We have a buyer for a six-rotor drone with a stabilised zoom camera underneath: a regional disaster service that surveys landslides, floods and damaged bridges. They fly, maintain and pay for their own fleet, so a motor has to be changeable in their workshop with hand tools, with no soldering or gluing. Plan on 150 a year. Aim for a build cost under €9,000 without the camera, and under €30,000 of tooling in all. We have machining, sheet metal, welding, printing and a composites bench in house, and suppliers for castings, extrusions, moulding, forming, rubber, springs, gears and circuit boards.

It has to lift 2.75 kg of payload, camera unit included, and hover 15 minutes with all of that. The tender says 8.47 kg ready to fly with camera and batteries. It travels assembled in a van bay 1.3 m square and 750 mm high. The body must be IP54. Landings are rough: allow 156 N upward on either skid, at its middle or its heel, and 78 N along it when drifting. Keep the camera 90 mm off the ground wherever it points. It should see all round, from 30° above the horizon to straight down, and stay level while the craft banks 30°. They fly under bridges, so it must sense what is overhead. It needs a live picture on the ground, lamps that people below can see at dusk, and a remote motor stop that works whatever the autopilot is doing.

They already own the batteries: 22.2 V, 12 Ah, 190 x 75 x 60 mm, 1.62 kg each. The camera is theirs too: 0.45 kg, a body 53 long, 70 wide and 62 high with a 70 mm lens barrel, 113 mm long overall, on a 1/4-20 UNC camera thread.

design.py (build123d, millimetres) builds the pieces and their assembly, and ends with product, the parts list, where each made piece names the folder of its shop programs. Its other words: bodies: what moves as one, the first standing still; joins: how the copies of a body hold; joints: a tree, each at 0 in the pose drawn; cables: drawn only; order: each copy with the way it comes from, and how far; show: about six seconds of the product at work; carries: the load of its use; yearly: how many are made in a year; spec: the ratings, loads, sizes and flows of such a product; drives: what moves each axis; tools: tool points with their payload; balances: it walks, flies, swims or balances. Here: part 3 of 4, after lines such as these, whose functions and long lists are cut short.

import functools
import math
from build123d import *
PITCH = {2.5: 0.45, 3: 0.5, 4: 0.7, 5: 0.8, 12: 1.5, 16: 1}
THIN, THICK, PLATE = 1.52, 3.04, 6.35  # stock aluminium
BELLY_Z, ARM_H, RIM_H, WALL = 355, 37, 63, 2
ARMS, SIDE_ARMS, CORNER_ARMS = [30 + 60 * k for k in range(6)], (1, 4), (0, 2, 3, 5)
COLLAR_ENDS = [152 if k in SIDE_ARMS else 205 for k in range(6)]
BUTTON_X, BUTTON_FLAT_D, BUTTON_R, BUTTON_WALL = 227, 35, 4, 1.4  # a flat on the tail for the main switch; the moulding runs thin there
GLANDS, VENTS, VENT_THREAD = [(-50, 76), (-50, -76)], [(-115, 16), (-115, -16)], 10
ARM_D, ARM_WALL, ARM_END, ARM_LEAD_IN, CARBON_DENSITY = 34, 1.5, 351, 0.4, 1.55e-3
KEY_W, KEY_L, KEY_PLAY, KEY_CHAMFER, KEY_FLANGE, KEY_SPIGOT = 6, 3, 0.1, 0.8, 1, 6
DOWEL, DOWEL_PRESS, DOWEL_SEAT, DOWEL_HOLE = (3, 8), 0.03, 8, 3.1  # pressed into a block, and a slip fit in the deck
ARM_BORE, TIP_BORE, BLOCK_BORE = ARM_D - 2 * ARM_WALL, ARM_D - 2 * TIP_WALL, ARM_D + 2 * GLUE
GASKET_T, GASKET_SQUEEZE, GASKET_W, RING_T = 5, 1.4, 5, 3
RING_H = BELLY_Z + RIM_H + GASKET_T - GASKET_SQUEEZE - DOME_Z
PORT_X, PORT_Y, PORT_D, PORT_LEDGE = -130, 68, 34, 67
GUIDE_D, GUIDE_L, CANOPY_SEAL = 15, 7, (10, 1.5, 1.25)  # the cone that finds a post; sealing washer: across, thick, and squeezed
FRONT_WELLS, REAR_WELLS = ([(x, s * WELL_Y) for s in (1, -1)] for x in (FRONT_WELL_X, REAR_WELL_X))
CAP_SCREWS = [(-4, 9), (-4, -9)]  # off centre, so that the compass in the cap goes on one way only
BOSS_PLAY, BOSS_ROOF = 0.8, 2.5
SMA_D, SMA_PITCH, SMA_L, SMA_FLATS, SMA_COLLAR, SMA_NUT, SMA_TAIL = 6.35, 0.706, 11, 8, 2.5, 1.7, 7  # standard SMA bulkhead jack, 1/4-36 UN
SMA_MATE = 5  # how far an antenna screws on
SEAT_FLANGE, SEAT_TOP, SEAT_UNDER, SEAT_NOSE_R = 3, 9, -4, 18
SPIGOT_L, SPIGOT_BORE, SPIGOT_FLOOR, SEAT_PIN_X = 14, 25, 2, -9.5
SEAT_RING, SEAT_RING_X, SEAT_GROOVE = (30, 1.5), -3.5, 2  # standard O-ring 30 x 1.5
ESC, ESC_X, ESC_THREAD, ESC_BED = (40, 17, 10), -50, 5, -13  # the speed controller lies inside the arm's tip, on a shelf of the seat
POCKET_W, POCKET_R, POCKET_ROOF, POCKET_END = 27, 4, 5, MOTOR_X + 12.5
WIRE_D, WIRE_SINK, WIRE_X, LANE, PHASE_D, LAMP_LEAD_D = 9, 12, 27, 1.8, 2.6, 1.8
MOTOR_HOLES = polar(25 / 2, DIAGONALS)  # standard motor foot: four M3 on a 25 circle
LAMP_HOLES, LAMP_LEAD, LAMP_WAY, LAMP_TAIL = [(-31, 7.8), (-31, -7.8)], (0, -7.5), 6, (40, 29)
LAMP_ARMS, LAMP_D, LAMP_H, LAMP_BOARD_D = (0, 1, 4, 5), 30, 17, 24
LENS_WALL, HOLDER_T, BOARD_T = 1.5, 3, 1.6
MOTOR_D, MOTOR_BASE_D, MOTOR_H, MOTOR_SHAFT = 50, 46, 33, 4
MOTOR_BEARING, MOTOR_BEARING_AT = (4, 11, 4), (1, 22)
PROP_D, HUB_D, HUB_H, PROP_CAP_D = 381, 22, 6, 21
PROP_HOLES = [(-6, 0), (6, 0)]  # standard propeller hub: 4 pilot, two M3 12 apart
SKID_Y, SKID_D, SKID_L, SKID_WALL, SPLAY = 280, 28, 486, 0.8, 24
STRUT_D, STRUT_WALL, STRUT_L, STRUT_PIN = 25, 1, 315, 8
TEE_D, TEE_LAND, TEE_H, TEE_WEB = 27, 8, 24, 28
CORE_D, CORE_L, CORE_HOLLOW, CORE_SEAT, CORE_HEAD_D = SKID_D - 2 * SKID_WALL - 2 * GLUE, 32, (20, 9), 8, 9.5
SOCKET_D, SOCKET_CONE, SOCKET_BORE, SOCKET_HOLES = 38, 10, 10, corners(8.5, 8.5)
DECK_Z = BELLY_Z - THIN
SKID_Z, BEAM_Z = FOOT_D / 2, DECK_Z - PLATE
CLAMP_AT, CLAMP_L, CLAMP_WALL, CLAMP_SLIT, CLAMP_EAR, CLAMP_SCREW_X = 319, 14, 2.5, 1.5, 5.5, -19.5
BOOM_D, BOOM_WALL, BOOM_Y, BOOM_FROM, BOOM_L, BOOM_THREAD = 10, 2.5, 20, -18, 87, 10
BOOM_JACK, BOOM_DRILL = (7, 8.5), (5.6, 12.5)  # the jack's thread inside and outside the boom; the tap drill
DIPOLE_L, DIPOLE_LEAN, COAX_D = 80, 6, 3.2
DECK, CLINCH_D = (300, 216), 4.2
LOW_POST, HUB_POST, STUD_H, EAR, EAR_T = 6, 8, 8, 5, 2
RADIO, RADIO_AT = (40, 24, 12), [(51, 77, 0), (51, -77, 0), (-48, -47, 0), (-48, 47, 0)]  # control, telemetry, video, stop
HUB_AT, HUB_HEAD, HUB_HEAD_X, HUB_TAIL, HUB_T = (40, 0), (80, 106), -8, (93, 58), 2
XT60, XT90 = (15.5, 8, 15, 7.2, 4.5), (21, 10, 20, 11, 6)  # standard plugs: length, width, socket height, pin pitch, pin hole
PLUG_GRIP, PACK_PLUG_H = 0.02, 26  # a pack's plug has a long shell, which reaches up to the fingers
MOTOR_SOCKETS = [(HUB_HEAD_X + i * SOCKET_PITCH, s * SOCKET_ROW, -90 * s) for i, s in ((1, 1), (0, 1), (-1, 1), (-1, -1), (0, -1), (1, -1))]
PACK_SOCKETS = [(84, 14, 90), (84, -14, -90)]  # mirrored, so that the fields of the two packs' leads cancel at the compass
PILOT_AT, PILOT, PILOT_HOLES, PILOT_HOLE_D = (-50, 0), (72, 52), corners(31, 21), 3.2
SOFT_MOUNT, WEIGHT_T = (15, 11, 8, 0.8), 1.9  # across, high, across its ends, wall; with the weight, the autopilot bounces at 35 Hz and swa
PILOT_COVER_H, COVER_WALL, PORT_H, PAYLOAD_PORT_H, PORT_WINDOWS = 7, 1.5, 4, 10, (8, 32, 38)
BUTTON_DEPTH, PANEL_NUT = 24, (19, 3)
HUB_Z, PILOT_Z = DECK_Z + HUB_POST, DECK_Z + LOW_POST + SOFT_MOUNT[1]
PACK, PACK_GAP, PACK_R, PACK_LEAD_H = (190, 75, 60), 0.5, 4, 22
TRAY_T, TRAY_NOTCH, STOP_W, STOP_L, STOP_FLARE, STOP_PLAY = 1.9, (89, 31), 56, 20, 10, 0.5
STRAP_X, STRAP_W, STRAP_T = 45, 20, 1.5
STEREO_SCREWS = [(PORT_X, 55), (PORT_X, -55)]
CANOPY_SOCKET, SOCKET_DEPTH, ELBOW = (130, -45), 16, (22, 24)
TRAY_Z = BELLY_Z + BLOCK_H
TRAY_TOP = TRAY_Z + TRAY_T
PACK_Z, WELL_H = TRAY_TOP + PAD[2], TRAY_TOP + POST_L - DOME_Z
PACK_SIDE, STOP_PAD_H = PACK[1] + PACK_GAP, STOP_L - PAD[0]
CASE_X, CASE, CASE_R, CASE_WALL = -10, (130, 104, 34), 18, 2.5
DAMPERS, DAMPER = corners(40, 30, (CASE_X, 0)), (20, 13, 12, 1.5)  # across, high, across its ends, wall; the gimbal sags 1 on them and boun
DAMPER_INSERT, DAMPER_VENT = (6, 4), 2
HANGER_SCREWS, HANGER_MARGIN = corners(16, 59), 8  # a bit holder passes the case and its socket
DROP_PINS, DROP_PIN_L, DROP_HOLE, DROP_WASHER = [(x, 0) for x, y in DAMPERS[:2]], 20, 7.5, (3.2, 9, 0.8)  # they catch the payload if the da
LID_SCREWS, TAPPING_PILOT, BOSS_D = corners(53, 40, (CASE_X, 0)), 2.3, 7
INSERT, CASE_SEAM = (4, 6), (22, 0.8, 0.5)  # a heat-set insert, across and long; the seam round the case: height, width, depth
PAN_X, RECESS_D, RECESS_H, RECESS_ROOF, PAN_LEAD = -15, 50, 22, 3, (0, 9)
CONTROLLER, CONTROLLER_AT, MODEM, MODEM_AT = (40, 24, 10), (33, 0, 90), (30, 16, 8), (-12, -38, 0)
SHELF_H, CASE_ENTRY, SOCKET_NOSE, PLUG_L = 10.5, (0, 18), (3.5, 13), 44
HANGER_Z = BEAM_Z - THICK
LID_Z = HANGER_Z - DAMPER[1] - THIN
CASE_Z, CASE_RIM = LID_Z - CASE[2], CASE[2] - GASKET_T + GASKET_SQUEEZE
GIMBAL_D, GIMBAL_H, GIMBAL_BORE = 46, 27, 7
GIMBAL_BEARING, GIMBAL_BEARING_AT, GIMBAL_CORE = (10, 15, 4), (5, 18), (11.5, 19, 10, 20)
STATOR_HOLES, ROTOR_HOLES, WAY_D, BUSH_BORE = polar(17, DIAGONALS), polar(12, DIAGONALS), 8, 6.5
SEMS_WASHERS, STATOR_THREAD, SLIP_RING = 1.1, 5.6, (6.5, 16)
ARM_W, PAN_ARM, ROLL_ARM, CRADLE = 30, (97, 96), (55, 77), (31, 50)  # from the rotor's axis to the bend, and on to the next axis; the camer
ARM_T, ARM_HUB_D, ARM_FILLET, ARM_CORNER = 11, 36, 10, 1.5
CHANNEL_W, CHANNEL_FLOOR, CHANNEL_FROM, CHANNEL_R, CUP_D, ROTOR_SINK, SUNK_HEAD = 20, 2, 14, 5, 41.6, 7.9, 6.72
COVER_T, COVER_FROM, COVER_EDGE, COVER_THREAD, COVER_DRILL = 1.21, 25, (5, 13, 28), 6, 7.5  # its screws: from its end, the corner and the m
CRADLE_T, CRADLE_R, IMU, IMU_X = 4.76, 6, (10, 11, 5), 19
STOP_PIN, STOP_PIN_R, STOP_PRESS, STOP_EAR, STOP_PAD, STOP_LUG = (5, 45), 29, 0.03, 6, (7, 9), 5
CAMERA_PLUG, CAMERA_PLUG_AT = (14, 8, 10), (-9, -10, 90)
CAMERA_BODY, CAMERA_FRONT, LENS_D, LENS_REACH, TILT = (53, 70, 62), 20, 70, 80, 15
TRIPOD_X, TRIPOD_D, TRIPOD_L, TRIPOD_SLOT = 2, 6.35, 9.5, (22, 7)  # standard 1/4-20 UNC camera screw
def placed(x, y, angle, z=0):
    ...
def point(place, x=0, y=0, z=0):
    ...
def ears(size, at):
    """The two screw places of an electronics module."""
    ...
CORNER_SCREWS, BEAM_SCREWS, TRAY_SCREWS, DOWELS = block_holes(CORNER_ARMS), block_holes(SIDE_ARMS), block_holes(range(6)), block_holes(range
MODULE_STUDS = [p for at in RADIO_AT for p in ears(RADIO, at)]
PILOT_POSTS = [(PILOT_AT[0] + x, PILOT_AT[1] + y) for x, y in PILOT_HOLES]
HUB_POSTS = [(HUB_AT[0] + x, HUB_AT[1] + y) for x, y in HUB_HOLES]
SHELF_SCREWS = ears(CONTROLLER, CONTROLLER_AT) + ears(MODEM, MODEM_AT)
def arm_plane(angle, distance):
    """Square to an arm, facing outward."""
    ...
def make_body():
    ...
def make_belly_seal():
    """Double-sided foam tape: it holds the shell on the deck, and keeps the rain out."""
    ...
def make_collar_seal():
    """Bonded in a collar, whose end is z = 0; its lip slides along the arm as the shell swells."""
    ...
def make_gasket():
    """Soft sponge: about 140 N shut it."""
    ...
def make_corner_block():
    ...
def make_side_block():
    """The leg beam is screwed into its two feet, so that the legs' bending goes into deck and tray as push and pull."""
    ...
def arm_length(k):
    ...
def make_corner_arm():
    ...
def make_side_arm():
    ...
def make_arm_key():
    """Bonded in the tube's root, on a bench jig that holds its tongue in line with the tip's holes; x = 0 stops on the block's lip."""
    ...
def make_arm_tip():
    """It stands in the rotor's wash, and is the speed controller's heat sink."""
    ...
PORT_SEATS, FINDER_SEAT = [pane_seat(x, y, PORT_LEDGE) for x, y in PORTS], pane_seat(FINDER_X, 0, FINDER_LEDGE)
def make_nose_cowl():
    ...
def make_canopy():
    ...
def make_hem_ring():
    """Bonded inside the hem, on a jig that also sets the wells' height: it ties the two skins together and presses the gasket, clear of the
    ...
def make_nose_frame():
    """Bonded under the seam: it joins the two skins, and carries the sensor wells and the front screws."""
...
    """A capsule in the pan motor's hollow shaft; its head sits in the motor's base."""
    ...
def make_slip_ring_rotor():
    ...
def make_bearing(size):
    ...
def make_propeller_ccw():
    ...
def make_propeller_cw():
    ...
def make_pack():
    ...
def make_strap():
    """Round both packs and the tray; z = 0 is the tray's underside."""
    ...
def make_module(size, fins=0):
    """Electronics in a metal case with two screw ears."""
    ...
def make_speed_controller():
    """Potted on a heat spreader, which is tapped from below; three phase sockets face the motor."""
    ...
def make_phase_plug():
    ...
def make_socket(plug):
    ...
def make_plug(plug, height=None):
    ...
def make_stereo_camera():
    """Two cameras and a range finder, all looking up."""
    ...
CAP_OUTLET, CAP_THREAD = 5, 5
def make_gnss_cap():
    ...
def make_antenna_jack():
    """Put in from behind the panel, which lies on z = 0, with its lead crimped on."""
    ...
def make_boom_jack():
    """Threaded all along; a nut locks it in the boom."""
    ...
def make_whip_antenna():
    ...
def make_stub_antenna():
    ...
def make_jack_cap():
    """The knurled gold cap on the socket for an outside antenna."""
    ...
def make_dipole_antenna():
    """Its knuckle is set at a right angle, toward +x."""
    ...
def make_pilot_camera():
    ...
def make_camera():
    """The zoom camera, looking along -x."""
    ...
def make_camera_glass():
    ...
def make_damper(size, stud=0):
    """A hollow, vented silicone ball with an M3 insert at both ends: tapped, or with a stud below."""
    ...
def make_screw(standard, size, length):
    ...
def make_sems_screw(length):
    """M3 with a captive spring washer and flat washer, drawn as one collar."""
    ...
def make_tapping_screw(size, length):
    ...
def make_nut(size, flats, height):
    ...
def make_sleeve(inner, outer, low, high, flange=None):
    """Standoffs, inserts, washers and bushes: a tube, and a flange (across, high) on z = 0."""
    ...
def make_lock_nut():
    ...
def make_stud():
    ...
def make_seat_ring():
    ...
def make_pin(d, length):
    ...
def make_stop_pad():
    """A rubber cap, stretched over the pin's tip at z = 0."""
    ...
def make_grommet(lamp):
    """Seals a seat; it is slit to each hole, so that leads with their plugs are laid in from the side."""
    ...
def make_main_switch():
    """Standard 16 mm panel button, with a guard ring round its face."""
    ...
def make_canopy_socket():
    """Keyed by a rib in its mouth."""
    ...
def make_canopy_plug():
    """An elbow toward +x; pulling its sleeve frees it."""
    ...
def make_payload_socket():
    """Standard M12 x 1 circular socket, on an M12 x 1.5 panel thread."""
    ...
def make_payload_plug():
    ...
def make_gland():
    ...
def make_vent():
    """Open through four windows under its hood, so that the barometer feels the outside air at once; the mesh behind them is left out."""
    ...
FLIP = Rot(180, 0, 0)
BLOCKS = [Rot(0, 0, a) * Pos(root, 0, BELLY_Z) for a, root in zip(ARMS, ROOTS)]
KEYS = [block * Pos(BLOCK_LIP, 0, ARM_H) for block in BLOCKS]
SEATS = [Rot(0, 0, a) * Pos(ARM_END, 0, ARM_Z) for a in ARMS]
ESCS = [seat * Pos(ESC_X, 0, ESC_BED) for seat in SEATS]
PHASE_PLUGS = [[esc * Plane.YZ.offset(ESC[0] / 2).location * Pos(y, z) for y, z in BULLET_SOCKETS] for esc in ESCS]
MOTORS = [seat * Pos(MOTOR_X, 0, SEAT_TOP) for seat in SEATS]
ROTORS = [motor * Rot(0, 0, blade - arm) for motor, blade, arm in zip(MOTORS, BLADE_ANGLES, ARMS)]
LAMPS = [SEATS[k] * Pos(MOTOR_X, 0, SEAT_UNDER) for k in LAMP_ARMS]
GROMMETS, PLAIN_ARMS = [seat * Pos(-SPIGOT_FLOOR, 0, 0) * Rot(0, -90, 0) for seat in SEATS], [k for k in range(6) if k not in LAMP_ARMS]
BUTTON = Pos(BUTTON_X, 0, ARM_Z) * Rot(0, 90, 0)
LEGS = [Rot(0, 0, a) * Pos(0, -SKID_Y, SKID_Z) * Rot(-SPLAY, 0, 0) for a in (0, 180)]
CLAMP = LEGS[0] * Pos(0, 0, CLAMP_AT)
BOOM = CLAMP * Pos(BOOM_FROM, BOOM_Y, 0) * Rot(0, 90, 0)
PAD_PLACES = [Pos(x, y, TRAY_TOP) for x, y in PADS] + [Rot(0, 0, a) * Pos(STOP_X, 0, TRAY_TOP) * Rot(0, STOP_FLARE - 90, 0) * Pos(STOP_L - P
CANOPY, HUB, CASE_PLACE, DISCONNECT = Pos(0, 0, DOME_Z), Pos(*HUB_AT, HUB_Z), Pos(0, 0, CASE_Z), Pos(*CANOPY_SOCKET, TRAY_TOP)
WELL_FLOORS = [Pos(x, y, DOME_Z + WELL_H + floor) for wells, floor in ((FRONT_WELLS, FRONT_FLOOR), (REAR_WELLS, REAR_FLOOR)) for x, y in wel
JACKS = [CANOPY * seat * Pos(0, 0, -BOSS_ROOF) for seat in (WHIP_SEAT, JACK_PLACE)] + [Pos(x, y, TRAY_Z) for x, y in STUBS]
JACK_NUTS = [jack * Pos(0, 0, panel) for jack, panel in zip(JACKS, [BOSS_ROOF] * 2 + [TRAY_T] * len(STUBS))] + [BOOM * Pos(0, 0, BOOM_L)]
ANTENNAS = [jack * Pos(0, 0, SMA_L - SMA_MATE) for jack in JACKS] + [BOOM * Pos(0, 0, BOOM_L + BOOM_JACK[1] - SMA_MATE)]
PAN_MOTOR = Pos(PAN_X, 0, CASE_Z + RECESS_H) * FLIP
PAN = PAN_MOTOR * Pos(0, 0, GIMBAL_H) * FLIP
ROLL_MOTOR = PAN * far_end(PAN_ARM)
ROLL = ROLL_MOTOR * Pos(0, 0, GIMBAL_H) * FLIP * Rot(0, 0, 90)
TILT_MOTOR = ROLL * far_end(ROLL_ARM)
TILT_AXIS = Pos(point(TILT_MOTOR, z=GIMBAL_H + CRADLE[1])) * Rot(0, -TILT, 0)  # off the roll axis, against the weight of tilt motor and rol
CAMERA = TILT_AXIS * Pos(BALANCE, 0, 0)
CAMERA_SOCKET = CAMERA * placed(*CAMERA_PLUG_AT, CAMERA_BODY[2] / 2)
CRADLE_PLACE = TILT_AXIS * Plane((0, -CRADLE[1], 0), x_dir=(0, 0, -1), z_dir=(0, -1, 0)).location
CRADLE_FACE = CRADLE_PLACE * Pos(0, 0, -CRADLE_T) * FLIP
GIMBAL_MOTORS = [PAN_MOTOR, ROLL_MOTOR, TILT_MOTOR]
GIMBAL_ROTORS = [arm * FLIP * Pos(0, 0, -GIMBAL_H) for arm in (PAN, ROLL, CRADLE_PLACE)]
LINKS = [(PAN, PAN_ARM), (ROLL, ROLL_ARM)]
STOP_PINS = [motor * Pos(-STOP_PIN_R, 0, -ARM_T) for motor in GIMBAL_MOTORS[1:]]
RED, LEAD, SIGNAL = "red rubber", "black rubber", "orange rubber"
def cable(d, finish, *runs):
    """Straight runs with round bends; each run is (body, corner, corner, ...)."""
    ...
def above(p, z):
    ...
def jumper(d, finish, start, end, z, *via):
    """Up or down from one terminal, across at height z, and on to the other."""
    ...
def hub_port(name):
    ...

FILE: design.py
def gimbal_leads():
    entry, x, top = CASE_PLACE * ENTRY, CONTROLLER_AT[0], CASE_Z + SHELF_H + CONTROLLER[2]
    bight, inside = point(entry, z=PLUG_L + 18), point(entry, z=-VENT_THREAD)
    yield cable(5, LEAD, ("frame", hub_port("payload"), above(hub_port("payload"), 404.5), (-28, 48, 404.5), (*GLANDS[0], 404.5), (*GLANDS[0], bight.Z),
                          (GLANDS[0][0], bight.Y, bight.Z), bight, point(entry, z=PLUG_L)))
    yield cable(4, LEAD, ("frame", inside, *[above(p, inside.Z) for p in ((inside.X, 36.5), (13.5, 16), (x - CONTROLLER[1] / 2, 16))]))
    d, lane = 2.6, 1.7
    modem = point(placed(*MODEM_AT, CASE_Z + SHELF_H), 0, 0, MODEM[2])
    yield jumper(d, LEAD, modem, (x, -14, top), LID_Z - 2)
    eye = point(CASE_PLACE * EYE, z=-20)
    yield cable(2, LEAD, ("frame", eye, eye + Vector(4, 0, 0), (-42, -26, LID_Z - 6), (x - 6, -7, LID_Z - 4), (x - 6, -7, top)))
    yield jumper(d, LEAD, (x, PAN_LEAD[1], top), point(CASE_PLACE, PAN_X + PAN_LEAD[0], PAN_LEAD[1], RECESS_H), LID_Z - 2)
    # One power and data line passes the pan's slip ring, runs from motor to motor through the hollow shafts and arms, and on to the camera.
    terminal = lambda motor, side: point(motor, 0, side * lane, 2)
    yield jumper(d, LEAD, (x, 0, top), point(PAN_MOTOR), LID_Z - 2)
    starts = [("pan", point(PAN_MOTOR, z=SLIP_RING[1] + 5)), ("pan", terminal(ROLL_MOTOR, -1), point(ROLL_MOTOR, z=GIMBAL_H / 2))]
    low, out = CHANNEL_FLOOR + d - ARM_T, d - ARM_T
    for start, body, (place, arm), following in zip(starts, ("pan", "roll"), LINKS, GIMBAL_MOTORS[1:]):
        yield cable(d, LEAD, start, (body, point(place, z=low), point(place, arm[0] - out, 0, low), point(following, 0, lane, out), terminal(following, 1)))
    gap, socket = -CAMERA_BODY[1] / 2 - 1.9, point(CAMERA_SOCKET, -CAMERA_PLUG[0] / 2, 0, CAMERA_PLUG[1] / 2)
    yield cable(d, LEAD, ("roll", terminal(TILT_MOTOR, -1), point(TILT_MOTOR, 0, -1, GIMBAL_H / 2)),
                ("tilt", point(TILT_AXIS, 0, -CRADLE[1], 1), point(TILT_AXIS, 0, gap, 1), above(socket, socket.Z) + Vector(0, gap - CAMERA_PLUG_AT[1] + CAMERA_PLUG[0] / 2, 0), socket))
    yield cable(1.5, LEAD, ("roll", point(TILT_MOTOR, 2.4, 0, 2), point(TILT_MOTOR, 1, 2, GIMBAL_H / 2)),
                ("tilt", point(CRADLE_PLACE, 1.8), point(CRADLE_FACE, 1.8, 0, IMU[2] - 1), point(CRADLE_FACE, IMU_X - IMU[1] / 2, 0, IMU[2] - 1)))


def copies(name, *numbers):
    return [f"{name}-{n}" for n in numbers]


def upto(name, last, first=1):
    return copies(name, *range(first, last + 1))


if __name__ == "__main__":
    m3x6, m3x8, m3x12, m3x14, m3x16 = (make_screw("ISO7380", 3, length) for length in (6, 8, 12, 14, 16))
    m4x8, m4x10, m4x16 = (make_screw("ISO7380", 4, length) for length in (8, 10, 16))
    cap_m3x8, cap_m3x12, cap_m4x16, cap_m5x30 = (make_screw("ISO4762", *size) for size in ((3, 8), (3, 12), (4, 16), (5, 30)))
    m25x6, sunk_m3x14, sunk_m4x14 = make_screw("ISO7380", 2.5, 6), make_screw("ISO10642", 3, 14), make_screw("ISO10642", 4, 14)
    sems, long_sems, stud, lock_nut = make_sems_screw(8), make_sems_screw(10), make_stud(), make_lock_nut()
    tapping, eye_screw, lid_insert = make_tapping_screw(2.9, 9.5), make_tapping_screw(2.2, 6.5), make_sleeve(3, INSERT[0], -INSERT[1], 0)
    gland, vent, gland_nut, panel_nut = make_gland(), make_vent(), make_nut(12, 18, 6), make_nut(16, *PANEL_NUT)
    jack, jack_nut, stub = make_antenna_jack(), make_nut(SMA_D, SMA_FLATS, SMA_NUT), make_stub_antenna()
    low_post, hub_post, drop_pin = (make_sleeve(3, CLINCH_D, 0, height) for height in (LOW_POST, HUB_POST, DROP_PIN_L))
    drop_washer, canopy_seal = make_sleeve(*DROP_WASHER[:2], 0, DROP_WASHER[2]), make_sleeve(4, CANOPY_SEAL[0], 0, CANOPY_SEAL[1])
    corner_block, side_block, corner_arm, side_arm = make_corner_block(), make_side_block(), make_corner_arm(), make_side_arm()
    arm_key, arm_tip, collar_seal, dowel = make_arm_key(), make_arm_tip(), make_collar_seal(), make_pin(*DOWEL)
    grommet, plain_grommet, seat_ring, esc, phase_plug = make_grommet(True), make_grommet(False), make_seat_ring(), make_speed_controller(), make_phase_plug()
    seat, stator, winding, rotor, bearing = make_motor_seat(), make_motor_stator(), make_motor_winding(), make_motor_rotor(), make_bearing(MOTOR_BEARING)
    propeller_ccw, propeller_cw, propeller_cap = make_propeller_ccw(), make_propeller_cw(), make_propeller_cap()
    holder, lamp_board, lens, lamp_seal = make_lamp_holder(), make_lamp_board(), make_lamp_lens(), make_sleeve(LAMP_LEAD_D, LAMP_WAY + 0.8, -2.2, -0.2)
    socket, strut, tee, skid, core, skid_cap = make_leg_socket(), make_strut(), make_tee(), make_skid(), make_skid_core(), make_skid_cap()
    radio, soft_mount = make_module(RADIO, 4), make_damper(SOFT_MOUNT, 4)
    xt60_socket, xt60_plug, xt90_socket, xt90_plug = make_socket(XT60), make_plug(XT60), make_socket(XT90), make_plug(XT90, PACK_PLUG_H)
    pack, pad, strap, post, window = make_pack(), make_pack_pad(), make_strap(), make_canopy_post(), make_port_window()
    damper, stop_pin, stop_pad = make_damper(DAMPER), make_pin(*STOP_PIN), make_stop_pad()
    gimbal_stator, gimbal_winding, gimbal_rotor = make_gimbal_stator(), make_gimbal_winding(), make_gimbal_rotor()
    encoder, gimbal_bearing = make_gimbal_encoder(), make_bearing(GIMBAL_BEARING)
    pilot = Pos(*PILOT_AT, PILOT_Z)
    assembly = Compound(children=[
        Pos(0, 0, DECK_Z) * make_deck(),  # Deck-1
        Pos(0, 0, BELLY_Z) * make_body(),  # Body-1
        Pos(0, 0, BELLY_Z) * make_belly_seal(),  # Belly seal-1
        *[Pos(0, 0, BELLY_Z) * arm_plane(a, end).location * collar_seal for a, end in zip(ARMS, COLLAR_ENDS)],  # Collar seal
        Pos(0, 0, BELLY_Z + RIM_H) * make_gasket(),  # Gasket-1
        *[BLOCKS[k] * corner_block for k in CORNER_ARMS],  # Corner block
        *[BLOCKS[k] * side_block for k in SIDE_ARMS],  # Side block
        *[Pos(x, y, DECK_Z) * dowel for x, y in DOWELS],  # Block dowel
        *[Pos(x, y, DECK_Z) * FLIP * m3x8 for x, y in CORNER_SCREWS],  # Block screw
        *[KEYS[k] * Pos(KEY_FLANGE, 0, 0) * corner_arm for k in CORNER_ARMS],  # Corner arm
        *[KEYS[k] * Pos(KEY_FLANGE, 0, 0) * side_arm for k in SIDE_ARMS],  # Side arm
        *[place * arm_key for place in KEYS],  # Arm key
        *[place * arm_tip for place in SEATS],  # Arm tip
        *[Pos(x, y, DECK_Z) * FLIP * gland for x, y in GLANDS],  # Gland
        *[Pos(x, y, DECK_Z) * FLIP * vent for x, y in VENTS],  # Vent
        *[Pos(x, y, BELLY_Z) * gland_nut for x, y in GLANDS + VENTS],  # Gland nut
        BUTTON * make_main_switch(),  # Main switch-1
        BUTTON * Pos(0, 0, -BUTTON_WALL) * FLIP * panel_nut,  # Panel nut-1

        *[place * seat for place in SEATS],  # Motor seat
        *[place * Pos(SEAT_RING_X, 0, 0) * Rot(0, 90, 0) * seat_ring for place in SEATS],  # Seat ring
        *[GROMMETS[k] * grommet for k in LAMP_ARMS],  # Grommet
        *[GROMMETS[k] * plain_grommet for k in PLAIN_ARMS],  # Plain grommet
        *[place * turn * Pos(SEAT_PIN_X, 0, ARM_D / 2) * m3x6 for turn in (Rot(0, 0, 0), FLIP) for place in SEATS],  # Seat screw
        *[place * esc for place in ESCS],  # Speed controller
        *[place * FLIP * Pos(ESC_X, 0, ARM_D / 2) * m3x8 for place in SEATS],  # Controller screw
        *[place * phase_plug for places in PHASE_PLUGS for place in places],  # Phase plug
        *[place * stator for place in MOTORS],  # Motor stator
        *[place * winding for place in MOTORS],  # Motor winding
        *[place * Pos(0, 0, z) * bearing for place in MOTORS for z in MOTOR_BEARING_AT],  # Motor bearing
        *[place * rotor for place in ROTORS],  # Motor rotor
        *[place * Pos(x, y, POCKET_ROOF - SEAT_TOP) * FLIP * cap_m3x8 for place in MOTORS for x, y in MOTOR_HOLES],  # Motor screw

        *[place * Pos(0, 0, MOTOR_H) * propeller_ccw for place in ROTORS[0::2]],  # Propeller CCW
        *[place * Pos(0, 0, MOTOR_H) * propeller_cw for place in ROTORS[1::2]],  # Propeller CW
        *[place * Pos(0, 0, MOTOR_H + HUB_H) * propeller_cap for place in ROTORS],  # Propeller cap
        *[place * Pos(x, y, MOTOR_H + HUB_H + THIN) * m3x12 for place in ROTORS for x, y in PROP_HOLES],  # Propeller screw
        *[place * holder for place in LAMPS],  # Lamp holder
        *[place * Pos(*LAMP_LEAD, 0) * lamp_seal for place in LAMPS],  # Lamp seal
        *[place * Pos(0, 0, -HOLDER_T) * FLIP * lamp_board for place in LAMPS],  # Lamp board
        *[place * Pos(x, y, -HOLDER_T) * FLIP * m3x16 for place in LAMPS for x, y in LAMP_HOLES],  # Lamp screw
        *[place * Pos(0, 0, -HOLDER_T) * FLIP * lens for place in LAMPS],  # Lamp lens

        Pos(0, 0, BEAM_Z) * make_leg_beam(),  # Leg beam-1
        *[Pos(x, y, BEAM_Z) * FLIP * cap_m4x16 for x, y in BEAM_SCREWS],  # Beam screw
        *[leg * Pos(0, 0, TEE_H + STRUT_L) * socket for leg in LEGS],  # Leg socket
        *[leg * Pos(0, 0, TEE_H + STRUT_L) * SOCKET_FACE * Pos(x, y, PLATE) * sunk_m4x14 for leg in LEGS for x, y in SOCKET_HOLES],  # Socket screw
        *[leg * Pos(0, 0, TEE_H) * strut for leg in LEGS],  # Strut
        *[leg * Pos(0, 0, TEE_H + z) * Rot(0, a, 0) * Pos(0, 0, STRUT_D / 2) * m3x6 for leg in LEGS for a in (90, -90) for z in (STRUT_PIN, STRUT_L - STRUT_PIN)],  # Strut screw
        *[leg * tee for leg in LEGS],  # Tee
        *[leg * skid for leg in LEGS],  # Skid
        *[leg * core for leg in LEGS],  # Skid core
        *[leg * Pos(0, 0, -CORE_SEAT) * FLIP * cap_m5x30 for leg in LEGS],  # Tee screw
        *[leg * Rot(0, a, 0) * Pos(0, 0, SKID_L / 2) * skid_cap for leg in LEGS for a in (90, -90)],  # Skid cap
        CLAMP * make_antenna_clamp(),  # Antenna clamp-1
        CLAMP * Pos(CLAMP_SCREW_X, CLAMP_EAR, 0) * Rot(-90, 0, 0) * make_sleeve(3, 4, -4, 0),  # Clamp insert-1
        CLAMP * Pos(CLAMP_SCREW_X, -CLAMP_EAR, 0) * Rot(90, 0, 0) * cap_m3x12,  # Clamp screw-1
        BOOM * make_antenna_boom(),  # Antenna boom-1
        BOOM * FLIP * make_sleeve(COAX_D, BOOM_D - 2 * BOOM_WALL + 0.5, -4, 0, (8, 1.5)),  # Boom bush-1
        JACK_NUTS[-1] * make_boom_jack(),  # Boom jack-1
        ANTENNAS[-1] * Rot(0, 0, -DIPOLE_LEAN) * make_dipole_antenna(),  # Dipole antenna-1

        *[Pos(x, y, DECK_Z) * stud for x, y in MODULE_STUDS],  # Module stud
        *[Pos(x, y, DECK_Z) * low_post for x, y in PILOT_POSTS],  # Standoff
        *[Pos(x, y, DECK_Z) * hub_post for x, y in HUB_POSTS],  # Hub standoff
        placed(*RADIO_AT[0], BELLY_Z) * radio,  # Control radio-1
        placed(*RADIO_AT[1], BELLY_Z) * radio,  # Telemetry radio-1
        placed(*RADIO_AT[2], BELLY_Z) * radio,  # Video radio-1
        placed(*RADIO_AT[3], BELLY_Z) * radio,  # Stop receiver-1
        *[Pos(x, y, BELLY_Z + EAR_T) * lock_nut for x, y in MODULE_STUDS],  # Module nut
        HUB * make_power_hub(),  # Power hub-1
        *[Pos(x, y, HUB_Z + HUB_T) * m3x6 for x, y in HUB_POSTS],  # Hub screw
        *[HUB * placed(*at, HUB_T) * xt60_socket for at in MOTOR_SOCKETS],  # Motor socket
        *[HUB * placed(*at, HUB_T + XT60[2]) * xt60_plug for at in MOTOR_SOCKETS],  # Motor plug
        *[HUB * placed(*at, HUB_T) * xt90_socket for at in PACK_SOCKETS],  # Pack socket
        *[HUB * placed(*at, HUB_T + XT90[2]) * xt90_plug for at in PACK_SOCKETS],  # Pack plug
        *[Pos(x, y, DECK_Z + LOW_POST) * soft_mount for x, y in PILOT_POSTS],  # Soft mount
        pilot * make_autopilot(),  # Autopilot-1
        pilot * Pos(0, 0, BOARD_T) * make_autopilot_cover(),  # Autopilot cover-1
        pilot * Pos(0, 0, BOARD_T + PILOT_COVER_H) * make_autopilot_weight(),  # Autopilot weight-1
        *[pilot * Pos(x, y, BOARD_T + PILOT_COVER_H + WEIGHT_T) * m3x14 for x, y in PILOT_HOLES],  # Autopilot screw

        Pos(0, 0, TRAY_Z) * make_battery_tray(),  # Battery tray-1
        *[Pos(x, y, TRAY_TOP) * m3x8 for x, y in TRAY_SCREWS],  # Tray screw
        *[Pos(x, y, TRAY_TOP) * post for x, y in FRONT_WELLS + REAR_WELLS],  # Canopy post
        *[Pos(x, y, TRAY_Z) * FLIP * m4x10 for x, y in FRONT_WELLS + REAR_WELLS],  # Post screw
        Pos(PORT_X, 0, TRAY_TOP) * make_stereo_camera(),  # Stereo camera-1
        *[Pos(x, y, TRAY_Z) * FLIP * m3x6 for x, y in STEREO_SCREWS],  # Stereo screw
        *[place * stub for place in ANTENNAS[2:-1]],  # Stub antenna
        DISCONNECT * make_canopy_socket(),  # Canopy socket-1
        DISCONNECT * Pos(0, 0, -TRAY_T) * FLIP * panel_nut,  # Panel nut-2
        DISCONNECT * make_canopy_plug(),  # Canopy plug-1
        *[place * pad for place in PAD_PLACES],  # Pack pad
        *[Pos(0, s * (PACK_SIDE - PACK[1] / 2), PACK_Z) * pack for s in (1, -1)],  # Pack
        *[Pos(s * STRAP_X, 0, TRAY_Z) * strap for s in (1, -1)],  # Strap

        CANOPY * make_canopy(),  # Canopy-1
        CANOPY * make_nose_cowl(),  # Nose cowl-1
        CANOPY * make_nose_frame(),  # Nose frame-1
        CANOPY * Pos(0, 0, RING_H) * make_hem_ring(),  # Hem ring-1
        CANOPY * make_cap_boss(),  # Cap boss-1
        CANOPY * make_whip_boss(),  # Whip boss-1
        CANOPY * make_jack_boss(),  # Jack boss-1
        CANOPY * make_right_well(),  # Right well-1
        CANOPY * make_left_well(),  # Left well-1
        *[CANOPY * ledge.location * window for ledge in PORT_SEATS],  # Port window
        CANOPY * FINDER_SEAT.location * make_finder_window(),  # Finder window-1
        CANOPY * CAP_SEAT * make_gnss_cap(),  # GNSS cap-1
        *[CANOPY * CAP_SEAT * Pos(x, y, -BOSS_ROOF) * FLIP * m3x6 for x, y in CAP_SCREWS],  # Cap screw
        *[place * jack for place in JACKS],  # Antenna jack
        *[place * jack_nut for place in JACK_NUTS],  # Antenna nut
        ANTENNAS[0] * make_whip_antenna(),  # Whip antenna-1
        ANTENNAS[1] * make_jack_cap(),  # Jack cap-1
        *[place * canopy_seal for place in WELL_FLOORS],  # Canopy seal
        *[place * Pos(0, 0, CANOPY_SEAL[2]) * m4x16 for place in WELL_FLOORS],  # Canopy screw

        Pos(0, 0, HANGER_Z) * make_damper_plate(),  # Damper plate-1
        *[Pos(x, y, HANGER_Z) * FLIP * m4x8 for x, y in HANGER_SCREWS],  # Hanger screw
        *[Pos(x, y, LID_Z + THIN) * damper for x, y in DAMPERS],  # Damper
        *[Pos(x, y, LID_Z) * FLIP * m3x6 for x, y in DAMPERS],  # Damper screw
        *[Pos(x, y, BEAM_Z) * sems for x, y in DAMPERS],  # Damper top screw
        *[Pos(x, y, LID_Z) * drop_pin for x, y in DROP_PINS],  # Drop pin
        *[Pos(x, y, LID_Z + DROP_PIN_L) * drop_washer for x, y in DROP_PINS],  # Drop washer
        *[Pos(x, y, LID_Z + DROP_PIN_L + DROP_WASHER[2]) * m3x6 for x, y in DROP_PINS],  # Drop screw
        Pos(0, 0, LID_Z) * make_case_lid(),  # Case lid-1
        CASE_PLACE * make_option_case(),  # Option case-1
        *[Pos(x, y, LID_Z) * lid_insert for x, y in LID_SCREWS],  # Lid insert
        *[Pos(x, y, LID_Z + THIN) * m3x8 for x, y in LID_SCREWS],  # Lid screw
        Pos(0, 0, LID_Z - GASKET_T) * make_case_gasket(),  # Case gasket-1
        CASE_PLACE * ENTRY * make_payload_socket(),  # Payload socket-1
        CASE_PLACE * ENTRY * Pos(0, 0, -CASE_WALL) * FLIP * gland_nut,  # Gland nut-5
        CASE_PLACE * ENTRY * make_payload_plug(),  # Payload plug-1
        CASE_PLACE * placed(*CONTROLLER_AT, SHELF_H) * make_module(CONTROLLER),  # Gimbal controller-1
        CASE_PLACE * placed(*MODEM_AT, SHELF_H) * make_module(MODEM),  # Modem-1
        *[CASE_PLACE * Pos(x, y, SHELF_H + EAR_T) * tapping for x, y in SHELF_SCREWS],  # Shelf screw
        CASE_PLACE * EYE * make_pilot_camera(),  # Pilot camera-1
        *[CASE_PLACE * EYE * Pos(x, y, 2) * eye_screw for x, y in EYE_SCREWS],  # Eye screw

        *[place * gimbal_stator for place in GIMBAL_MOTORS],  # Gimbal stator
        *[place * gimbal_winding for place in GIMBAL_MOTORS],  # Gimbal winding
        *[place * encoder for place in GIMBAL_MOTORS],  # Gimbal encoder
        *[place * Pos(0, 0, z) * gimbal_bearing for place in GIMBAL_MOTORS for z in GIMBAL_BEARING_AT],  # Gimbal bearing
        *[place * gimbal_rotor for place in GIMBAL_ROTORS],  # Gimbal rotor
        PAN_MOTOR * make_slip_ring(),  # Slip ring-1
        PAN_MOTOR * make_slip_ring_rotor(),  # Slip ring rotor-1
        *[place * Pos(x, y, -t) * FLIP * sems for place, t in zip(GIMBAL_MOTORS, (RECESS_ROOF, CHANNEL_FLOOR, CHANNEL_FLOOR)) for x, y in STATOR_HOLES],  # Stator screw
        *[place * Pos(x, y, GIMBAL_H + ARM_T - (ROTOR_SINK - SUNK_HEAD) / 2) * sunk_m3x14 for place in GIMBAL_ROTORS[:2] for x, y in ROTOR_HOLES],  # Rotor screw
        PAN * make_pan_arm(),  # Pan arm-1
        ROLL * make_roll_arm(),  # Roll arm-1
        PAN * make_pan_cover(),  # Pan cover-1
        ROLL * make_roll_cover(),  # Roll cover-1
        *[place * hole * Pos(0, 0, COVER_T) * m25x6 for place, arm in LINKS for hole in cover_screws(arm)],  # Cover screw
        *[place * stop_pin for place in STOP_PINS],  # Stop pin
        *[place * Pos(0, 0, STOP_PIN[1]) * stop_pad for place in STOP_PINS],  # Stop pad
        CRADLE_PLACE * make_cradle(),  # Cradle-1
        *[CRADLE_FACE * Pos(x, y, 0) * long_sems for x, y in ROTOR_HOLES],  # Cradle screw
        CRADLE_FACE * make_sleeve(BUSH_BORE, WAY_D + 0.6, -CRADLE_T, 0, (11, 1)),  # Cable bush-1
        CRADLE_FACE * placed(*IMU_AT) * make_module(IMU),  # Camera gyro-1
        *[CRADLE_FACE * Pos(x, y, EAR_T) * m3x6 for x, y in ears(IMU, IMU_AT)],  # Gyro screw
        CAMERA * make_camera(),  # Camera-1
        CAMERA * Rot(0, -90, 0) * Pos(0, 0, LENS_REACH - 10) * make_camera_glass(),  # Camera glass-1
        CAMERA_SOCKET * make_plug(CAMERA_PLUG),  # Camera plug-1
        CAMERA * Pos(TRIPOD_X, 0, -CRADLE[0] - CRADLE_T) * FLIP * make_screw("camera", TRIPOD_D, TRIPOD_L),  # Camera screw-1
    ])


# ---------------------------------------------------------------- product

def made(material, finish, *names):
    return {name: {"folder": name.lower().replace(" ", "_"), "material": material, "finish": finish} for name in names}


def standard(size, *names):
    return {name: {"bought": size, "finish": "black stainless steel"} for name in names}


def unit(name, grams, finish="black plastic", **more):
    return {"bought": name, "grams": grams, "finish": finish, **more}


def carbon_tube(k):
    grams = math.pi * (ARM_D - ARM_WALL) * ARM_WALL * arm_length(k) * CARBON_DENSITY
    return unit(f"roll-wrapped high-modulus carbon tube {ARM_D} x {ARM_BORE:.0f}, 190 GPa, cut to {arm_length(k)}", round(grams), BLACK)


def threads(places, z0, z1, d=3, male=False, pitch=None):
    return [{"male": male, "d": d, "pitch": pitch or PITCH[d], "from": [x, y, z0], "to": [x, y, z1]} for x, y in places]


def sma(z0, z1, male=False):
    return threads(CENTRE, z0, z1, SMA_D, male, SMA_PITCH)


def sems_screw(length):
    return unit(f"button head screw M3 x {length} with captive spring and flat washers", length / 10, "black stainless steel", threads=threads(CENTRE, 0, SEMS_WASHERS - length, male=True))


def put(names, way=None, travel=20, **more):
    step = {"put": [names] if isinstance(names, str) else names, **more}
    return step | {"from": [round(v, 5) for v in way], "travel": travel} if way else step


def group(name, *steps):
    return {"group": name, "steps": list(steps)}


def way(place, x=0, y=0, z=0):
    return tuple(point(place, x, y, z) - place.position)


TOP, UNDER, CENTRE = (0, 0, 1), (0, 0, -1), [(0, 0)]
BLACK, ANODISED = "#15171e plastic", "#1b1d24 anodised aluminium"
ROTOR_MOTOR = "brushless outer-rotor motor 50 x 33, 420 rpm/V, 22.2 V 600 W, with two 694ZZ ball bearings"
GIMBAL_MOTOR = "hollow-shaft gimbal motor 46 x 27, 22.2 V 15 W, with driver, magnetic absolute encoder and two 6700ZZ ball bearings"
CAPSULE = "capsule slip ring 6.5 across, 12 ways of 1 A"
ZOOM_CAMERA = "30x zoom camera, 18 megapixels, 22.2 V 5 W"
PROPELLERS = [f"Propeller {'CW' if k % 2 else 'CCW'}-{k // 2 + 1}" for k in range(6)]
BOSSES = ["Cap boss", "Whip boss", "Right well", "Left well", "Jack boss"]
DECK_POSTS = upto("Module stud", len(MODULE_STUDS)) + upto("Standoff", len(PILOT_POSTS)) + upto("Hub standoff", len(HUB_POSTS))
SIX, FOUR = range(1, 7), range(1, 5)


def fixed_part(kind, n):
    """What stands still in a bought motor."""
    return [f"{kind} stator-{n}", f"{kind} winding-{n}", *copies(f"{kind} bearing", 2 * n - 1, 2 * n), *([f"Gimbal encoder-{n}"] if kind == "Gimbal" else [])]


def motor_parts(kind, n):
    return fixed_part(kind, n) + [f"{kind} rotor-{n}"]


def gimbal_link(n, name):
    """A rotor, its arm, and the next motor's fixed part."""
    return [f"Gimbal rotor-{n}", *upto("Rotor screw", 4 * n, 4 * n - 3), f"{name} arm-1", f"{name} cover-1", *upto("Cover screw", 8 * n, 8 * n - 7),
            f"Stop pin-{n}", f"Stop pad-{n}", *fixed_part("Gimbal", n + 1), *upto("Stator screw", 4 * n + 4, 4 * n + 1)]


def of_arm(n, part):
    """The tube or the block of arm n."""
    kind, arms = ("Side", SIDE_ARMS) if n - 1 in SIDE_ARMS else ("Corner", CORNER_ARMS)
    return f"{kind} {part}-{arms.index(n - 1) + 1}"


def grommet_of(n):
    return f"Grommet-{LAMP_ARMS.index(n - 1) + 1}" if n - 1 in LAMP_ARMS else f"Plain grommet-{PLAIN_ARMS.index(n - 1) + 1}"


def block_steps(n):
    return [group(f"block {n}", put(of_arm(n, "block")), put(copies("Block dowel", 2 * n - 1, 2 * n), UNDER, 10)), put(f"@block {n}", TOP, 40)]


def arm_steps(n):
    """Key and tip are bonded to the tube on the bench; the arm then goes through its collar, and is home only with the key in its keyway."""
    outward, inward = way(SEATS[n - 1], x=1), way(SEATS[n - 1], x=-1)
    return [group(f"arm {n}", put(of_arm(n, "arm")), put(f"Arm key-{n}", inward, 12), put(f"Arm tip-{n}", outward, 30)), put(f"@arm {n}", outward, 125)]


def lamp_steps(n):
    return [group(f"lamp {n}", put(f"Lamp holder-{n}"), put(f"Lamp seal-{n}", TOP), put(f"Lamp board-{n}", UNDER), put(f"Lamp lens-{n}", UNDER)),
            put(f"@lamp {n}", UNDER), put(copies("Lamp screw", 2 * n - 1, 2 * n), UNDER, 25)]


def drive_steps(n):
    """Seat, motor, lamp and speed controller are wired on the bench, and go into the arm as one."""
    outward, inward = way(SEATS[n - 1], x=1), way(SEATS[n - 1], x=-1)
    return [group(f"drive {n}", put(f"Motor seat-{n}"), put(f"Seat ring-{n}", inward, 75), put(motor_parts("Motor", n), TOP), put(upto("Motor screw", 4 * n, 4 * n - 3), UNDER),
                  *(lamp_steps(LAMP_ARMS.index(n - 1) + 1) if n - 1 in LAMP_ARMS else []), put(grommet_of(n), inward, 80),
                  group(f"controller {n}", put(f"Speed controller-{n}"), put(upto("Phase plug", 3 * n, 3 * n - 2), outward, 10)), put(f"@controller {n}", TOP, 30)),
            put(f"@drive {n}", outward, 80)]


def leg_steps(n):
    leg, pin = LEGS[n - 1], 4 * n - 3
    along, up, down = way(leg, x=1), way(leg, z=1), way(leg, z=-1)
    boom = [group("boom", put("Antenna clamp-1"), put("Clamp insert-1", way(leg, y=1), 8), put("Antenna boom-1", along, 40), put("Boom jack-1", along),
                  put("Antenna nut-6", along, 12), put("Dipole antenna-1", along), put("Boom bush-1", way(leg, x=-1), 10)),
            put("@boom", up, 35), put("Clamp screw-1", way(leg, y=-1))]
    return [group(f"leg {n}", put(f"Strut-{n}"), *(boom if n == 1 else []), put(f"Tee-{n}", down, 40), put(f"Leg socket-{n}", up, 40),
                  put(copies("Strut screw", pin, pin + 1), along, 10), put(copies("Strut screw", pin + 2, pin + 3), way(leg, x=-1), 10),
                  group(f"skid {n}", put(f"Skid-{n}"), put(f"Skid core-{n}", along, SKID_L / 2 + CORE_L), put(f"Skid cap-{2 * n - 1}", along), put(f"Skid cap-{2 * n}", way(leg, x=-1))),
                  put(f"@skid {n}", down), put(f"Tee screw-{n}", down, 45)),
            put(f"@leg {n}", UNDER)]


def gimbal_steps(n, name):
    """An arm is fitted with its stop, the next motor and its cover, and then screwed on to rotor n."""
    outward, inward, off_rotor = way(GIMBAL_MOTORS[n], z=-1), way(GIMBAL_MOTORS[n], z=1), way(GIMBAL_MOTORS[n - 1], z=1)
    toward_rotor = tuple(-v for v in off_rotor)
    return [group(f"link {n}", put(f"{name} arm-1"), put(f"Stop pin-{n}", inward, 15), put(f"Stop pad-{n}", inward, 12), put(motor_parts("Gimbal", n + 1), inward, 40),
                  put(upto("Stator screw", 4 * n + 4, 4 * n + 1), outward), put(f"{name} cover-1", outward, 90),
                  put(upto("Cover screw", 8 * n - 4, 8 * n - 7), toward_rotor, 10), put(upto("Cover screw", 8 * n, 8 * n - 3), outward, 10)),
            put(f"@link {n}", off_rotor), put(upto("Rotor screw", 4 * n, 4 * n - 3), off_rotor)]


product = {
    "name": "Six-rotor disaster survey and patrol drone",
    "yearly": 150,
    "pieces": {
        **made("PA6", BLACK, "Body"),
        **made("ASA", BLACK, "Canopy", "Nose cowl", "Hem ring"),
        **made("PA12", BLACK, "Nose frame", *BOSSES, "Lamp holder", "Antenna clamp", "Autopilot cover", "Option case"),
        **made("acrylic", "#14161e glass", "Port window", "Finder window"),
        **made("PC", "clear", "Lamp lens"),
        **made("foam", "black foam", "Gasket", "Belly seal", "Case gasket", "Pack pad"),
        **made("rubber EPDM", "black rubber", "Skid cap", "Collar seal"),
        **made("stainless steel 304", "stainless steel", "Autopilot weight"),
        **made("aluminium 7075-T6", ANODISED, "Leg beam"),
        **made("aluminium 6061-T6", ANODISED, "Corner block", "Side block", "Arm key", "Arm tip", "Motor seat", "Leg socket", "Strut", "Tee", "Skid", "Skid core",
               "Antenna boom", "Canopy post", "Pan arm", "Roll arm"),
        **made("aluminium 5052-H32", ANODISED, "Propeller cap", "Deck", "Battery tray", "Damper plate", "Case lid", "Pan cover", "Roll cover", "Cradle"),
        **made("FR4", "green", "Power hub", "Autopilot", "Lamp board"),
        "Corner arm": carbon_tube(CORNER_ARMS[0]),
        "Side arm": carbon_tube(SIDE_ARMS[0]),
        "Motor stator": unit(ROTOR_MOTOR, 55, ANODISED, threads=threads(MOTOR_HOLES, 0, 4)),
        "Motor winding": unit(ROTOR_MOTOR, 45, "#d0922e paint"),
        "Motor bearing": unit(ROTOR_MOTOR, 2, "steel"),
        "Motor rotor": unit(ROTOR_MOTOR, 66, ANODISED, threads=threads(PROP_HOLES, MOTOR_H, MOTOR_H - 6)),
        "Propeller CCW": unit("carbon propeller 15 x 5.2 inch, anticlockwise", 27, "#2c303c plastic"),
        "Propeller CW": unit("carbon propeller 15 x 5.2 inch, clockwise", 27, "#2c303c plastic"),
        "Gimbal stator": unit(GIMBAL_MOTOR, 52, ANODISED, threads=threads(STATOR_HOLES, 0, STATOR_THREAD)),
        "Gimbal winding": unit(GIMBAL_MOTOR, 24, "copper"),
        "Gimbal encoder": unit(GIMBAL_MOTOR, 2, "green plastic"),
        "Gimbal bearing": unit(GIMBAL_MOTOR, 2, "steel"),
        "Gimbal rotor": unit(GIMBAL_MOTOR, 45, ANODISED, threads=threads(ROTOR_HOLES, GIMBAL_H, GIMBAL_H - 4)),
        "Slip ring": unit(CAPSULE, 2),
        "Slip ring rotor": unit(CAPSULE, 1),
        "Camera": unit(ZOOM_CAMERA, 430, BLACK, threads=threads([(TRIPOD_X, 0)], -CAMERA_BODY[2] / 2, 7 - CAMERA_BODY[2] / 2, TRIPOD_D, pitch=1.27)),
        "Camera glass": unit(ZOOM_CAMERA, 20, "#2a3550 glass"),
        "Camera plug": unit("keyed elbow plug for the camera's power and data, 8 ways of 1 A", 2),
        "Camera screw": unit("camera screw 1/4-20 UNC x 3/8", 5, "stainless steel", threads=threads(CENTRE, 0, -TRIPOD_L, TRIPOD_D, True, 1.27)),
        "Camera gyro": unit("gimbal IMU module, three gyros and three accelerometers, potted, 5 V 0.1 W", 2, "aluminium"),
        "Pack": unit("lithium-polymer battery pack 6S 22.2 V 12 Ah 15C, with protection board, 100 A fuse and thermistor that the board reads", 1620, "#23306e plastic"),
        "Strap": unit("hook-and-loop battery strap 20 x 500", 8, "black fabric", material="fabric", flexible=True),
        "Speed controller": unit("potted brushless speed controller for arm tubes, 22.2 V 40 A, with current telemetry and a current-limited 12 V lamp outlet", 26,
                                 "#a8261f anodised aluminium", threads=threads(CENTRE, 0, ESC_THREAD)),
        "Phase plug": unit("3.5 bullet plug with sleeve, 40 A", 0.6),
        "Main switch": unit("latching push button switch M16, IP65, two poles of 24 V 2 A, with 5 V ring lamp", 12, ANODISED, threads=threads(CENTRE, 0, -14, 16, True)),
        "Panel nut": unit("panel nut M16 x 1, aluminium", 1, "aluminium", threads=threads(CENTRE, 0, PANEL_NUT[1], 16)),
        "Canopy socket": unit("push-pull panel socket M16, two coaxial and six signal contacts", 10, "steel", threads=threads(CENTRE, 0, -SOCKET_DEPTH, 16, True)),
        "Canopy plug": unit("push-pull elbow plug, two coaxial and six signal contacts", 14, "steel"),
        "Control radio": unit("control receiver module 2.4 GHz with three antenna ports, 5 V 0.5 W", 15, "aluminium"),
        "Telemetry radio": unit("telemetry radio module 920 MHz, 5 V 1 W", 18, "aluminium"),
        "Video radio": unit("video transmitter module 5.7 GHz, 12 V 4 W", 22, "aluminium"),
        "Stop receiver": unit("wireless emergency stop receiver 2.4 GHz, with a start contact, a link contact and two latching stop contacts that close, each bridged by a test resistor, 5 V 0.15 W", 18, "aluminium"),
        "Modem": unit("LTE modem module with built-in antenna, 5 V 2 W", 10, "aluminium"),
        "Gimbal controller": unit("three-axis gimbal controller module with 5 V outlets, 22.2 V 3 A", 20, "aluminium"),
        "Stereo camera": unit("stereo camera module with range finder, 5 V 2 W", 110, threads=threads([(0, y) for x, y in STEREO_SCREWS], 0, 6)),
        "Pilot camera": unit("sealed pilot's camera module, 5 V 0.6 W", 12, BLACK),
        "GNSS cap": unit("GNSS receiver with patch antenna, compass and base seal, 5 V 0.3 W", 14, BLACK, threads=threads(CAP_SCREWS, 0, CAP_THREAD)),
        "Antenna jack": unit("sealed SMA bulkhead jack, crimped on its lead", 3, "brass", threads=sma(0, SMA_L, True)),
        "Boom jack": unit("SMA jack with a full thread, crimped on its lead", 3, "brass", threads=sma(-BOOM_JACK[0], BOOM_JACK[1], True)),
        "Antenna nut": unit("SMA nut 1/4-36 UNS", 0.3, "brass", threads=sma(0, SMA_NUT)),
        "Whip antenna": unit("half-wave whip antenna 920 MHz, SMA plug", 12, BLACK, threads=sma(0, SMA_MATE)),
        "Stub antenna": unit("quarter-wave stub antenna 2.4 GHz, SMA plug", 4, BLACK, threads=sma(0, SMA_MATE)),
        "Dipole antenna": unit("dipole antenna 5.7 GHz with knuckle, SMA plug", 10, BLACK, threads=sma(0, SMA_MATE)),
        "Jack cap": unit("knurled SMA dust cap, gold anodised", 4, "brass", threads=sma(0, SMA_MATE)),
        "Motor socket": unit("XT60 board socket, 60 A", 3.5, "yellow plastic"),
        "Motor plug": unit("XT60 cable plug, 60 A", 3.5, "yellow plastic"),
        "Pack socket": unit("XT90 board socket, 90 A", 7, "yellow plastic"),
        "Pack plug": unit("XT90-S anti-spark cable plug with grip shell, 90 A", 10, "yellow plastic"),
        "Damper": unit("hollow silicone ball damper 20 x 13, 40 Shore A, 3.4 N/mm, M3 both ends", 3, "grey rubber",
                       threads=threads(CENTRE, 0, DAMPER_INSERT[1]) + threads(CENTRE, DAMPER[1], DAMPER[1] - DAMPER_INSERT[1])),
        "Soft mount": unit("hollow silicone ball damper 15 x 11, 30 Shore A, 0.85 N/mm, M3 stud and socket", 2, "grey rubber",
                           threads=threads(CENTRE, 0, -4, male=True) + threads(CENTRE, SOFT_MOUNT[1], SOFT_MOUNT[1] - DAMPER_INSERT[1])),
        "Payload socket": unit("M12 panel socket, 8 ways of 2 A, sealed", 12, "steel",
                               threads=threads(CENTRE, 0, -VENT_THREAD, 12, True) + threads(CENTRE, *SOCKET_NOSE, 12, True, 1)),
        "Payload plug": unit("M12 cable plug, 8 ways of 2 A, sealed", 14, threads=threads(CENTRE, SOCKET_NOSE[0] + 1, SOCKET_NOSE[1], 12, pitch=1)),
        "Grommet": unit("slit four-hole cable seal for a 9 hole", 0.4, "black rubber", material="rubber EPDM"),
        "Plain grommet": unit("slit three-hole cable seal for a 9 hole", 0.4, "black rubber", material="rubber EPDM"),
        "Lamp seal": unit("single-lead seal 1.8 x 6", 0.1, "black rubber", material="rubber EPDM"),
        "Boom bush": unit("slit cable bush 3.2 x 5", 0.2, "black rubber", material="rubber EPDM"),
        "Canopy seal": unit("sealing washer M4, which grips its screw", 0.1, "black rubber", material="rubber EPDM"),
        "Cable bush": unit("slit cable bush 6.5 x 8", 0.2, "black rubber", material="rubber EPDM"),
        "Stop pad": unit("rubber end cap for a 5 rod", 0.2, "black rubber", material="rubber EPDM"),
        "Vent": unit("hooded mesh breather vent M12 x 1.5, IP54", 3, threads=threads(CENTRE, 0, -VENT_THREAD, 12, True)),
        "Drop washer": unit("large washer ISO 7093 M3", 0.3, "stainless steel"),
        **dict.fromkeys(("Stator screw", "Damper top screw"), sems_screw(8)),
        "Cradle screw": sems_screw(10),
        "Seat ring": {"bought": "ORING {}x{}".format(*SEAT_RING), "material": "rubber EPDM"},

        "Gland": {"bought": "GLAND M12", "finish": "black plastic"},
        "Gland nut": {"bought": "ISO4035 M12x1.5", "finish": "black plastic", "material": "PA6"},
        "Module stud": {"bought": f"STUD M3x{STUD_H}"},
        "Module nut": {"bought": "ISO10511 M3"},
        "Standoff": {"bought": f"STANDOFF M3x{LOW_POST}"},
        "Hub standoff": {"bought": f"STANDOFF M3x{HUB_POST}"},
        "Drop pin": {"bought": f"STANDOFF M3x{DROP_PIN_L}"},
        "Clamp insert": {"bought": "INSERT M3x4"},
        "Lid insert": {"bought": f"INSERT M3x{INSERT[1]}"},
        **standard("ISO2338 {}x{}".format(*STOP_PIN), "Stop pin"),
        **standard("ISO2338 {}x{}".format(*DOWEL), "Block dowel"),
        **standard("ISO7380 M2.5x6", "Cover screw"),
        **standard("ISO7380 M3x6", "Seat screw", "Strut screw", "Hub screw", "Stereo screw", "Cap screw", "Damper screw", "Drop screw", "Gyro screw"),
        **standard("ISO7380 M3x8", "Controller screw", "Lid screw", "Block screw", "Tray screw"),
        **standard("ISO7380 M3x12", "Propeller screw"),
        **standard("ISO7380 M3x14", "Autopilot screw"),
        **standard("ISO7380 M3x16", "Lamp screw"),
        **standard("ISO7380 M4x8", "Hanger screw"),
        **standard("ISO7380 M4x10", "Post screw"),
        **standard("ISO7380 M4x16", "Canopy screw"),
        **standard("ISO4762 M3x8", "Motor screw"),
        **standard("ISO4762 M3x12", "Clamp screw"),
        **standard("ISO4762 M4x16", "Beam screw"),
        **standard("ISO4762 M5x30", "Tee screw"),
        **standard("ISO10642 M3x14", "Rotor screw"),
        **standard("ISO10642 M4x14", "Socket screw"),
        **standard("TAPPING 2.9x9.5", "Shelf screw"),
        **standard("TAPPING 2.2x6.5", "Eye screw"),
    },
    "bodies": {
        "frame": ["Deck-1", "Body-1"],
        **{f"rotor {n}": [f"Motor rotor-{n}", PROPELLERS[n - 1], f"Propeller cap-{n}", *copies("Propeller screw", 2 * n - 1, 2 * n)] for n in SIX},
        "pan": gimbal_link(1, "Pan") + ["Slip ring rotor-1"],
        "roll": gimbal_link(2, "Roll"),
        "tilt": ["Gimbal rotor-3", *upto("Cradle screw", 4), "Cradle-1", "Cable bush-1", "Camera gyro-1", *upto("Gyro screw", 2),
                 "Camera-1", "Camera glass-1", "Camera plug-1", "Camera screw-1"],
    },
    # Every screw in a metal thread goes in with medium thread locker, and those through deck and arms, like the dowels, with sealant; the canopy's screws have a nylon patch instead.
    "joins": [
        ["Gasket-1", "Body-1", "glue"],
        ["Case gasket-1", "Case lid-1", "glue"],
        *[["Belly seal-1", face, "glue"] for face in ("Deck-1", "Body-1")],  # the tape's own adhesive, on primer
        *[[f"Collar seal-{n}", "Body-1", "glue"] for n in SIX],  # the arms are not glued to the shell: they slide in these seals, which are fitted dry, since each arm's bond face passes its seal
        *[[of_arm(n, "arm"), end, "glue"] for n in SIX for end in (of_arm(n, "block"), f"Arm key-{n}", f"Arm tip-{n}")],  # toughened epoxy with glass beads, which keep carbon and metal apart
        *[[f"Block dowel-{n + 1}", of_arm(n // 2 + 1, "block"), "press"] for n in range(len(DOWELS))],
        *[[f"Speed controller-{n}", f"Motor seat-{n}", "glue"] for n in SIX],  # heat-conducting tape
        *[[f"Phase plug-{n + 1}", f"Speed controller-{n // 3 + 1}", "press"] for n in range(18)],  # held by sprung contacts
        *[[grommet_of(n), f"Motor seat-{n}", "press"] for n in SIX],
        ["Boom bush-1", "Antenna boom-1", "press"],
        *[[f"Lamp seal-{n}", f"Lamp holder-{n}", "press"] for n in FOUR],
        ["Slip ring-1", "Gimbal stator-1", "glue"],
        ["Slip ring rotor-1", "Gimbal rotor-1", "glue"],
        ["Cable bush-1", "Cradle-1", "press"],
        *[[f"Stop pin-{n}", held, "press"] for n, arm in ((1, "Pan arm-1"), (2, "Roll arm-1")) for held in (arm, f"Stop pad-{n}")],
        *[[f"{name}-{n}", f"Lamp holder-{n}", "glue"] for name in ("Lamp board", "Lamp lens") for n in FOUR],
        *[[f"{inner}-{n}", f"{tube}-{n}", "glue"] for inner, tube in (("Leg socket", "Strut"), ("Tee", "Strut"), ("Skid core", "Skid")) for n in (1, 2)],
        *[[f"Skid cap-{n}", f"Skid-{(n + 1) // 2}", "press"] for n in FOUR],
        ["Antenna clamp-1", "Strut-1", "clamp"],
        *[[insert, boss, "press"] for insert, boss in [("Clamp insert-1", "Antenna clamp-1"), *[(f"Lid insert-{n}", "Option case-1") for n in FOUR]]],  # knurled and melted in
        ["Antenna boom-1", "Antenna clamp-1", "glue"],
        *[[name, sheet, "press"] for names, sheet in ((DECK_POSTS, "Deck-1"), (upto("Drop pin", 2), "Case lid-1")) for name in names],  # self-clinching: the sheet flows into a groove
        *[[f"{kind} socket-{n}", "Power hub-1", "solder"] for kind, count in (("Motor", 6), ("Pack", 2)) for n in range(1, count + 1)],
        *[[f"{kind} plug-{n}", f"{kind} socket-{n}", "press"] for kind, count in (("Motor", 6), ("Pack", 2), ("Canopy", 1)) for n in range(1, count + 1)],  # held by sprung contacts
        ["Camera plug-1", "Camera-1", "press"],
        *[[name, "Battery tray-1", "glue"] for name in upto("Pack pad", len(PAD_PLACES))],
        *[[f"Strap-{n}", held, "tie"] for n in (1, 2) for held in ("Battery tray-1", "Pack-1", "Pack-2")],  # pulled tight through a buckle and laid back on itself
        *[[name, "Nose cowl-1", "glue"] for name in ("Nose frame-1", "Hem ring-1")],
        *[[f"{name}-1", "Canopy-1", "glue"] for name in ["Nose frame", "Hem ring", *BOSSES]],
        *[[pane, "Nose frame-1", "glue"] for pane in ("Port window-1", "Port window-2", "Finder window-1")],
    ],
    "joints": [
        *[{"name": f"rotor {n}", "type": "hinge", "on": "frame", "moves": f"rotor {n}", "at": point(MOTORS[n - 1], z=MOTOR_H / 2), "axis": TOP} for n in SIX],
        {"name": "pan", "type": "hinge", "on": "frame", "moves": "pan", "at": point(PAN_MOTOR, z=GIMBAL_H / 2), "axis": TOP, "range": [-320, 320]},
        {"name": "roll", "type": "hinge", "on": "pan", "moves": "roll", "at": point(ROLL_MOTOR, z=GIMBAL_H / 2), "axis": [1, 0, 0], "range": [-45, 45]},
        {"name": "tilt", "type": "hinge", "on": "roll", "moves": "tilt", "at": point(TILT_MOTOR, z=GIMBAL_H / 2), "axis": [0, 1, 0], "range": [TILT - 120, TILT + 45]},
    ],
    "drives": [
        *[{"joint": f"rotor {n}", "by": [f"Motor stator-{n}", f"Motor rotor-{n}"], "rated": 0.32, "peak": 0.6, "speed": 7400 * 6} for n in SIX],
        *[{"joint": joint, "by": [f"Gimbal stator-{n}", f"Gimbal rotor-{n}"], "rated": 0.2, "peak": 0.3, "speed": speed}
          for n, joint, speed in ((1, "pan", 180), (2, "roll", 100), (3, "tilt", 180))],
    ],
    "tools": [{"on": "Leg beam-1", "at": [0, 0, BEAM_Z], "payload_kg": 2.75}],
    "balances": True,
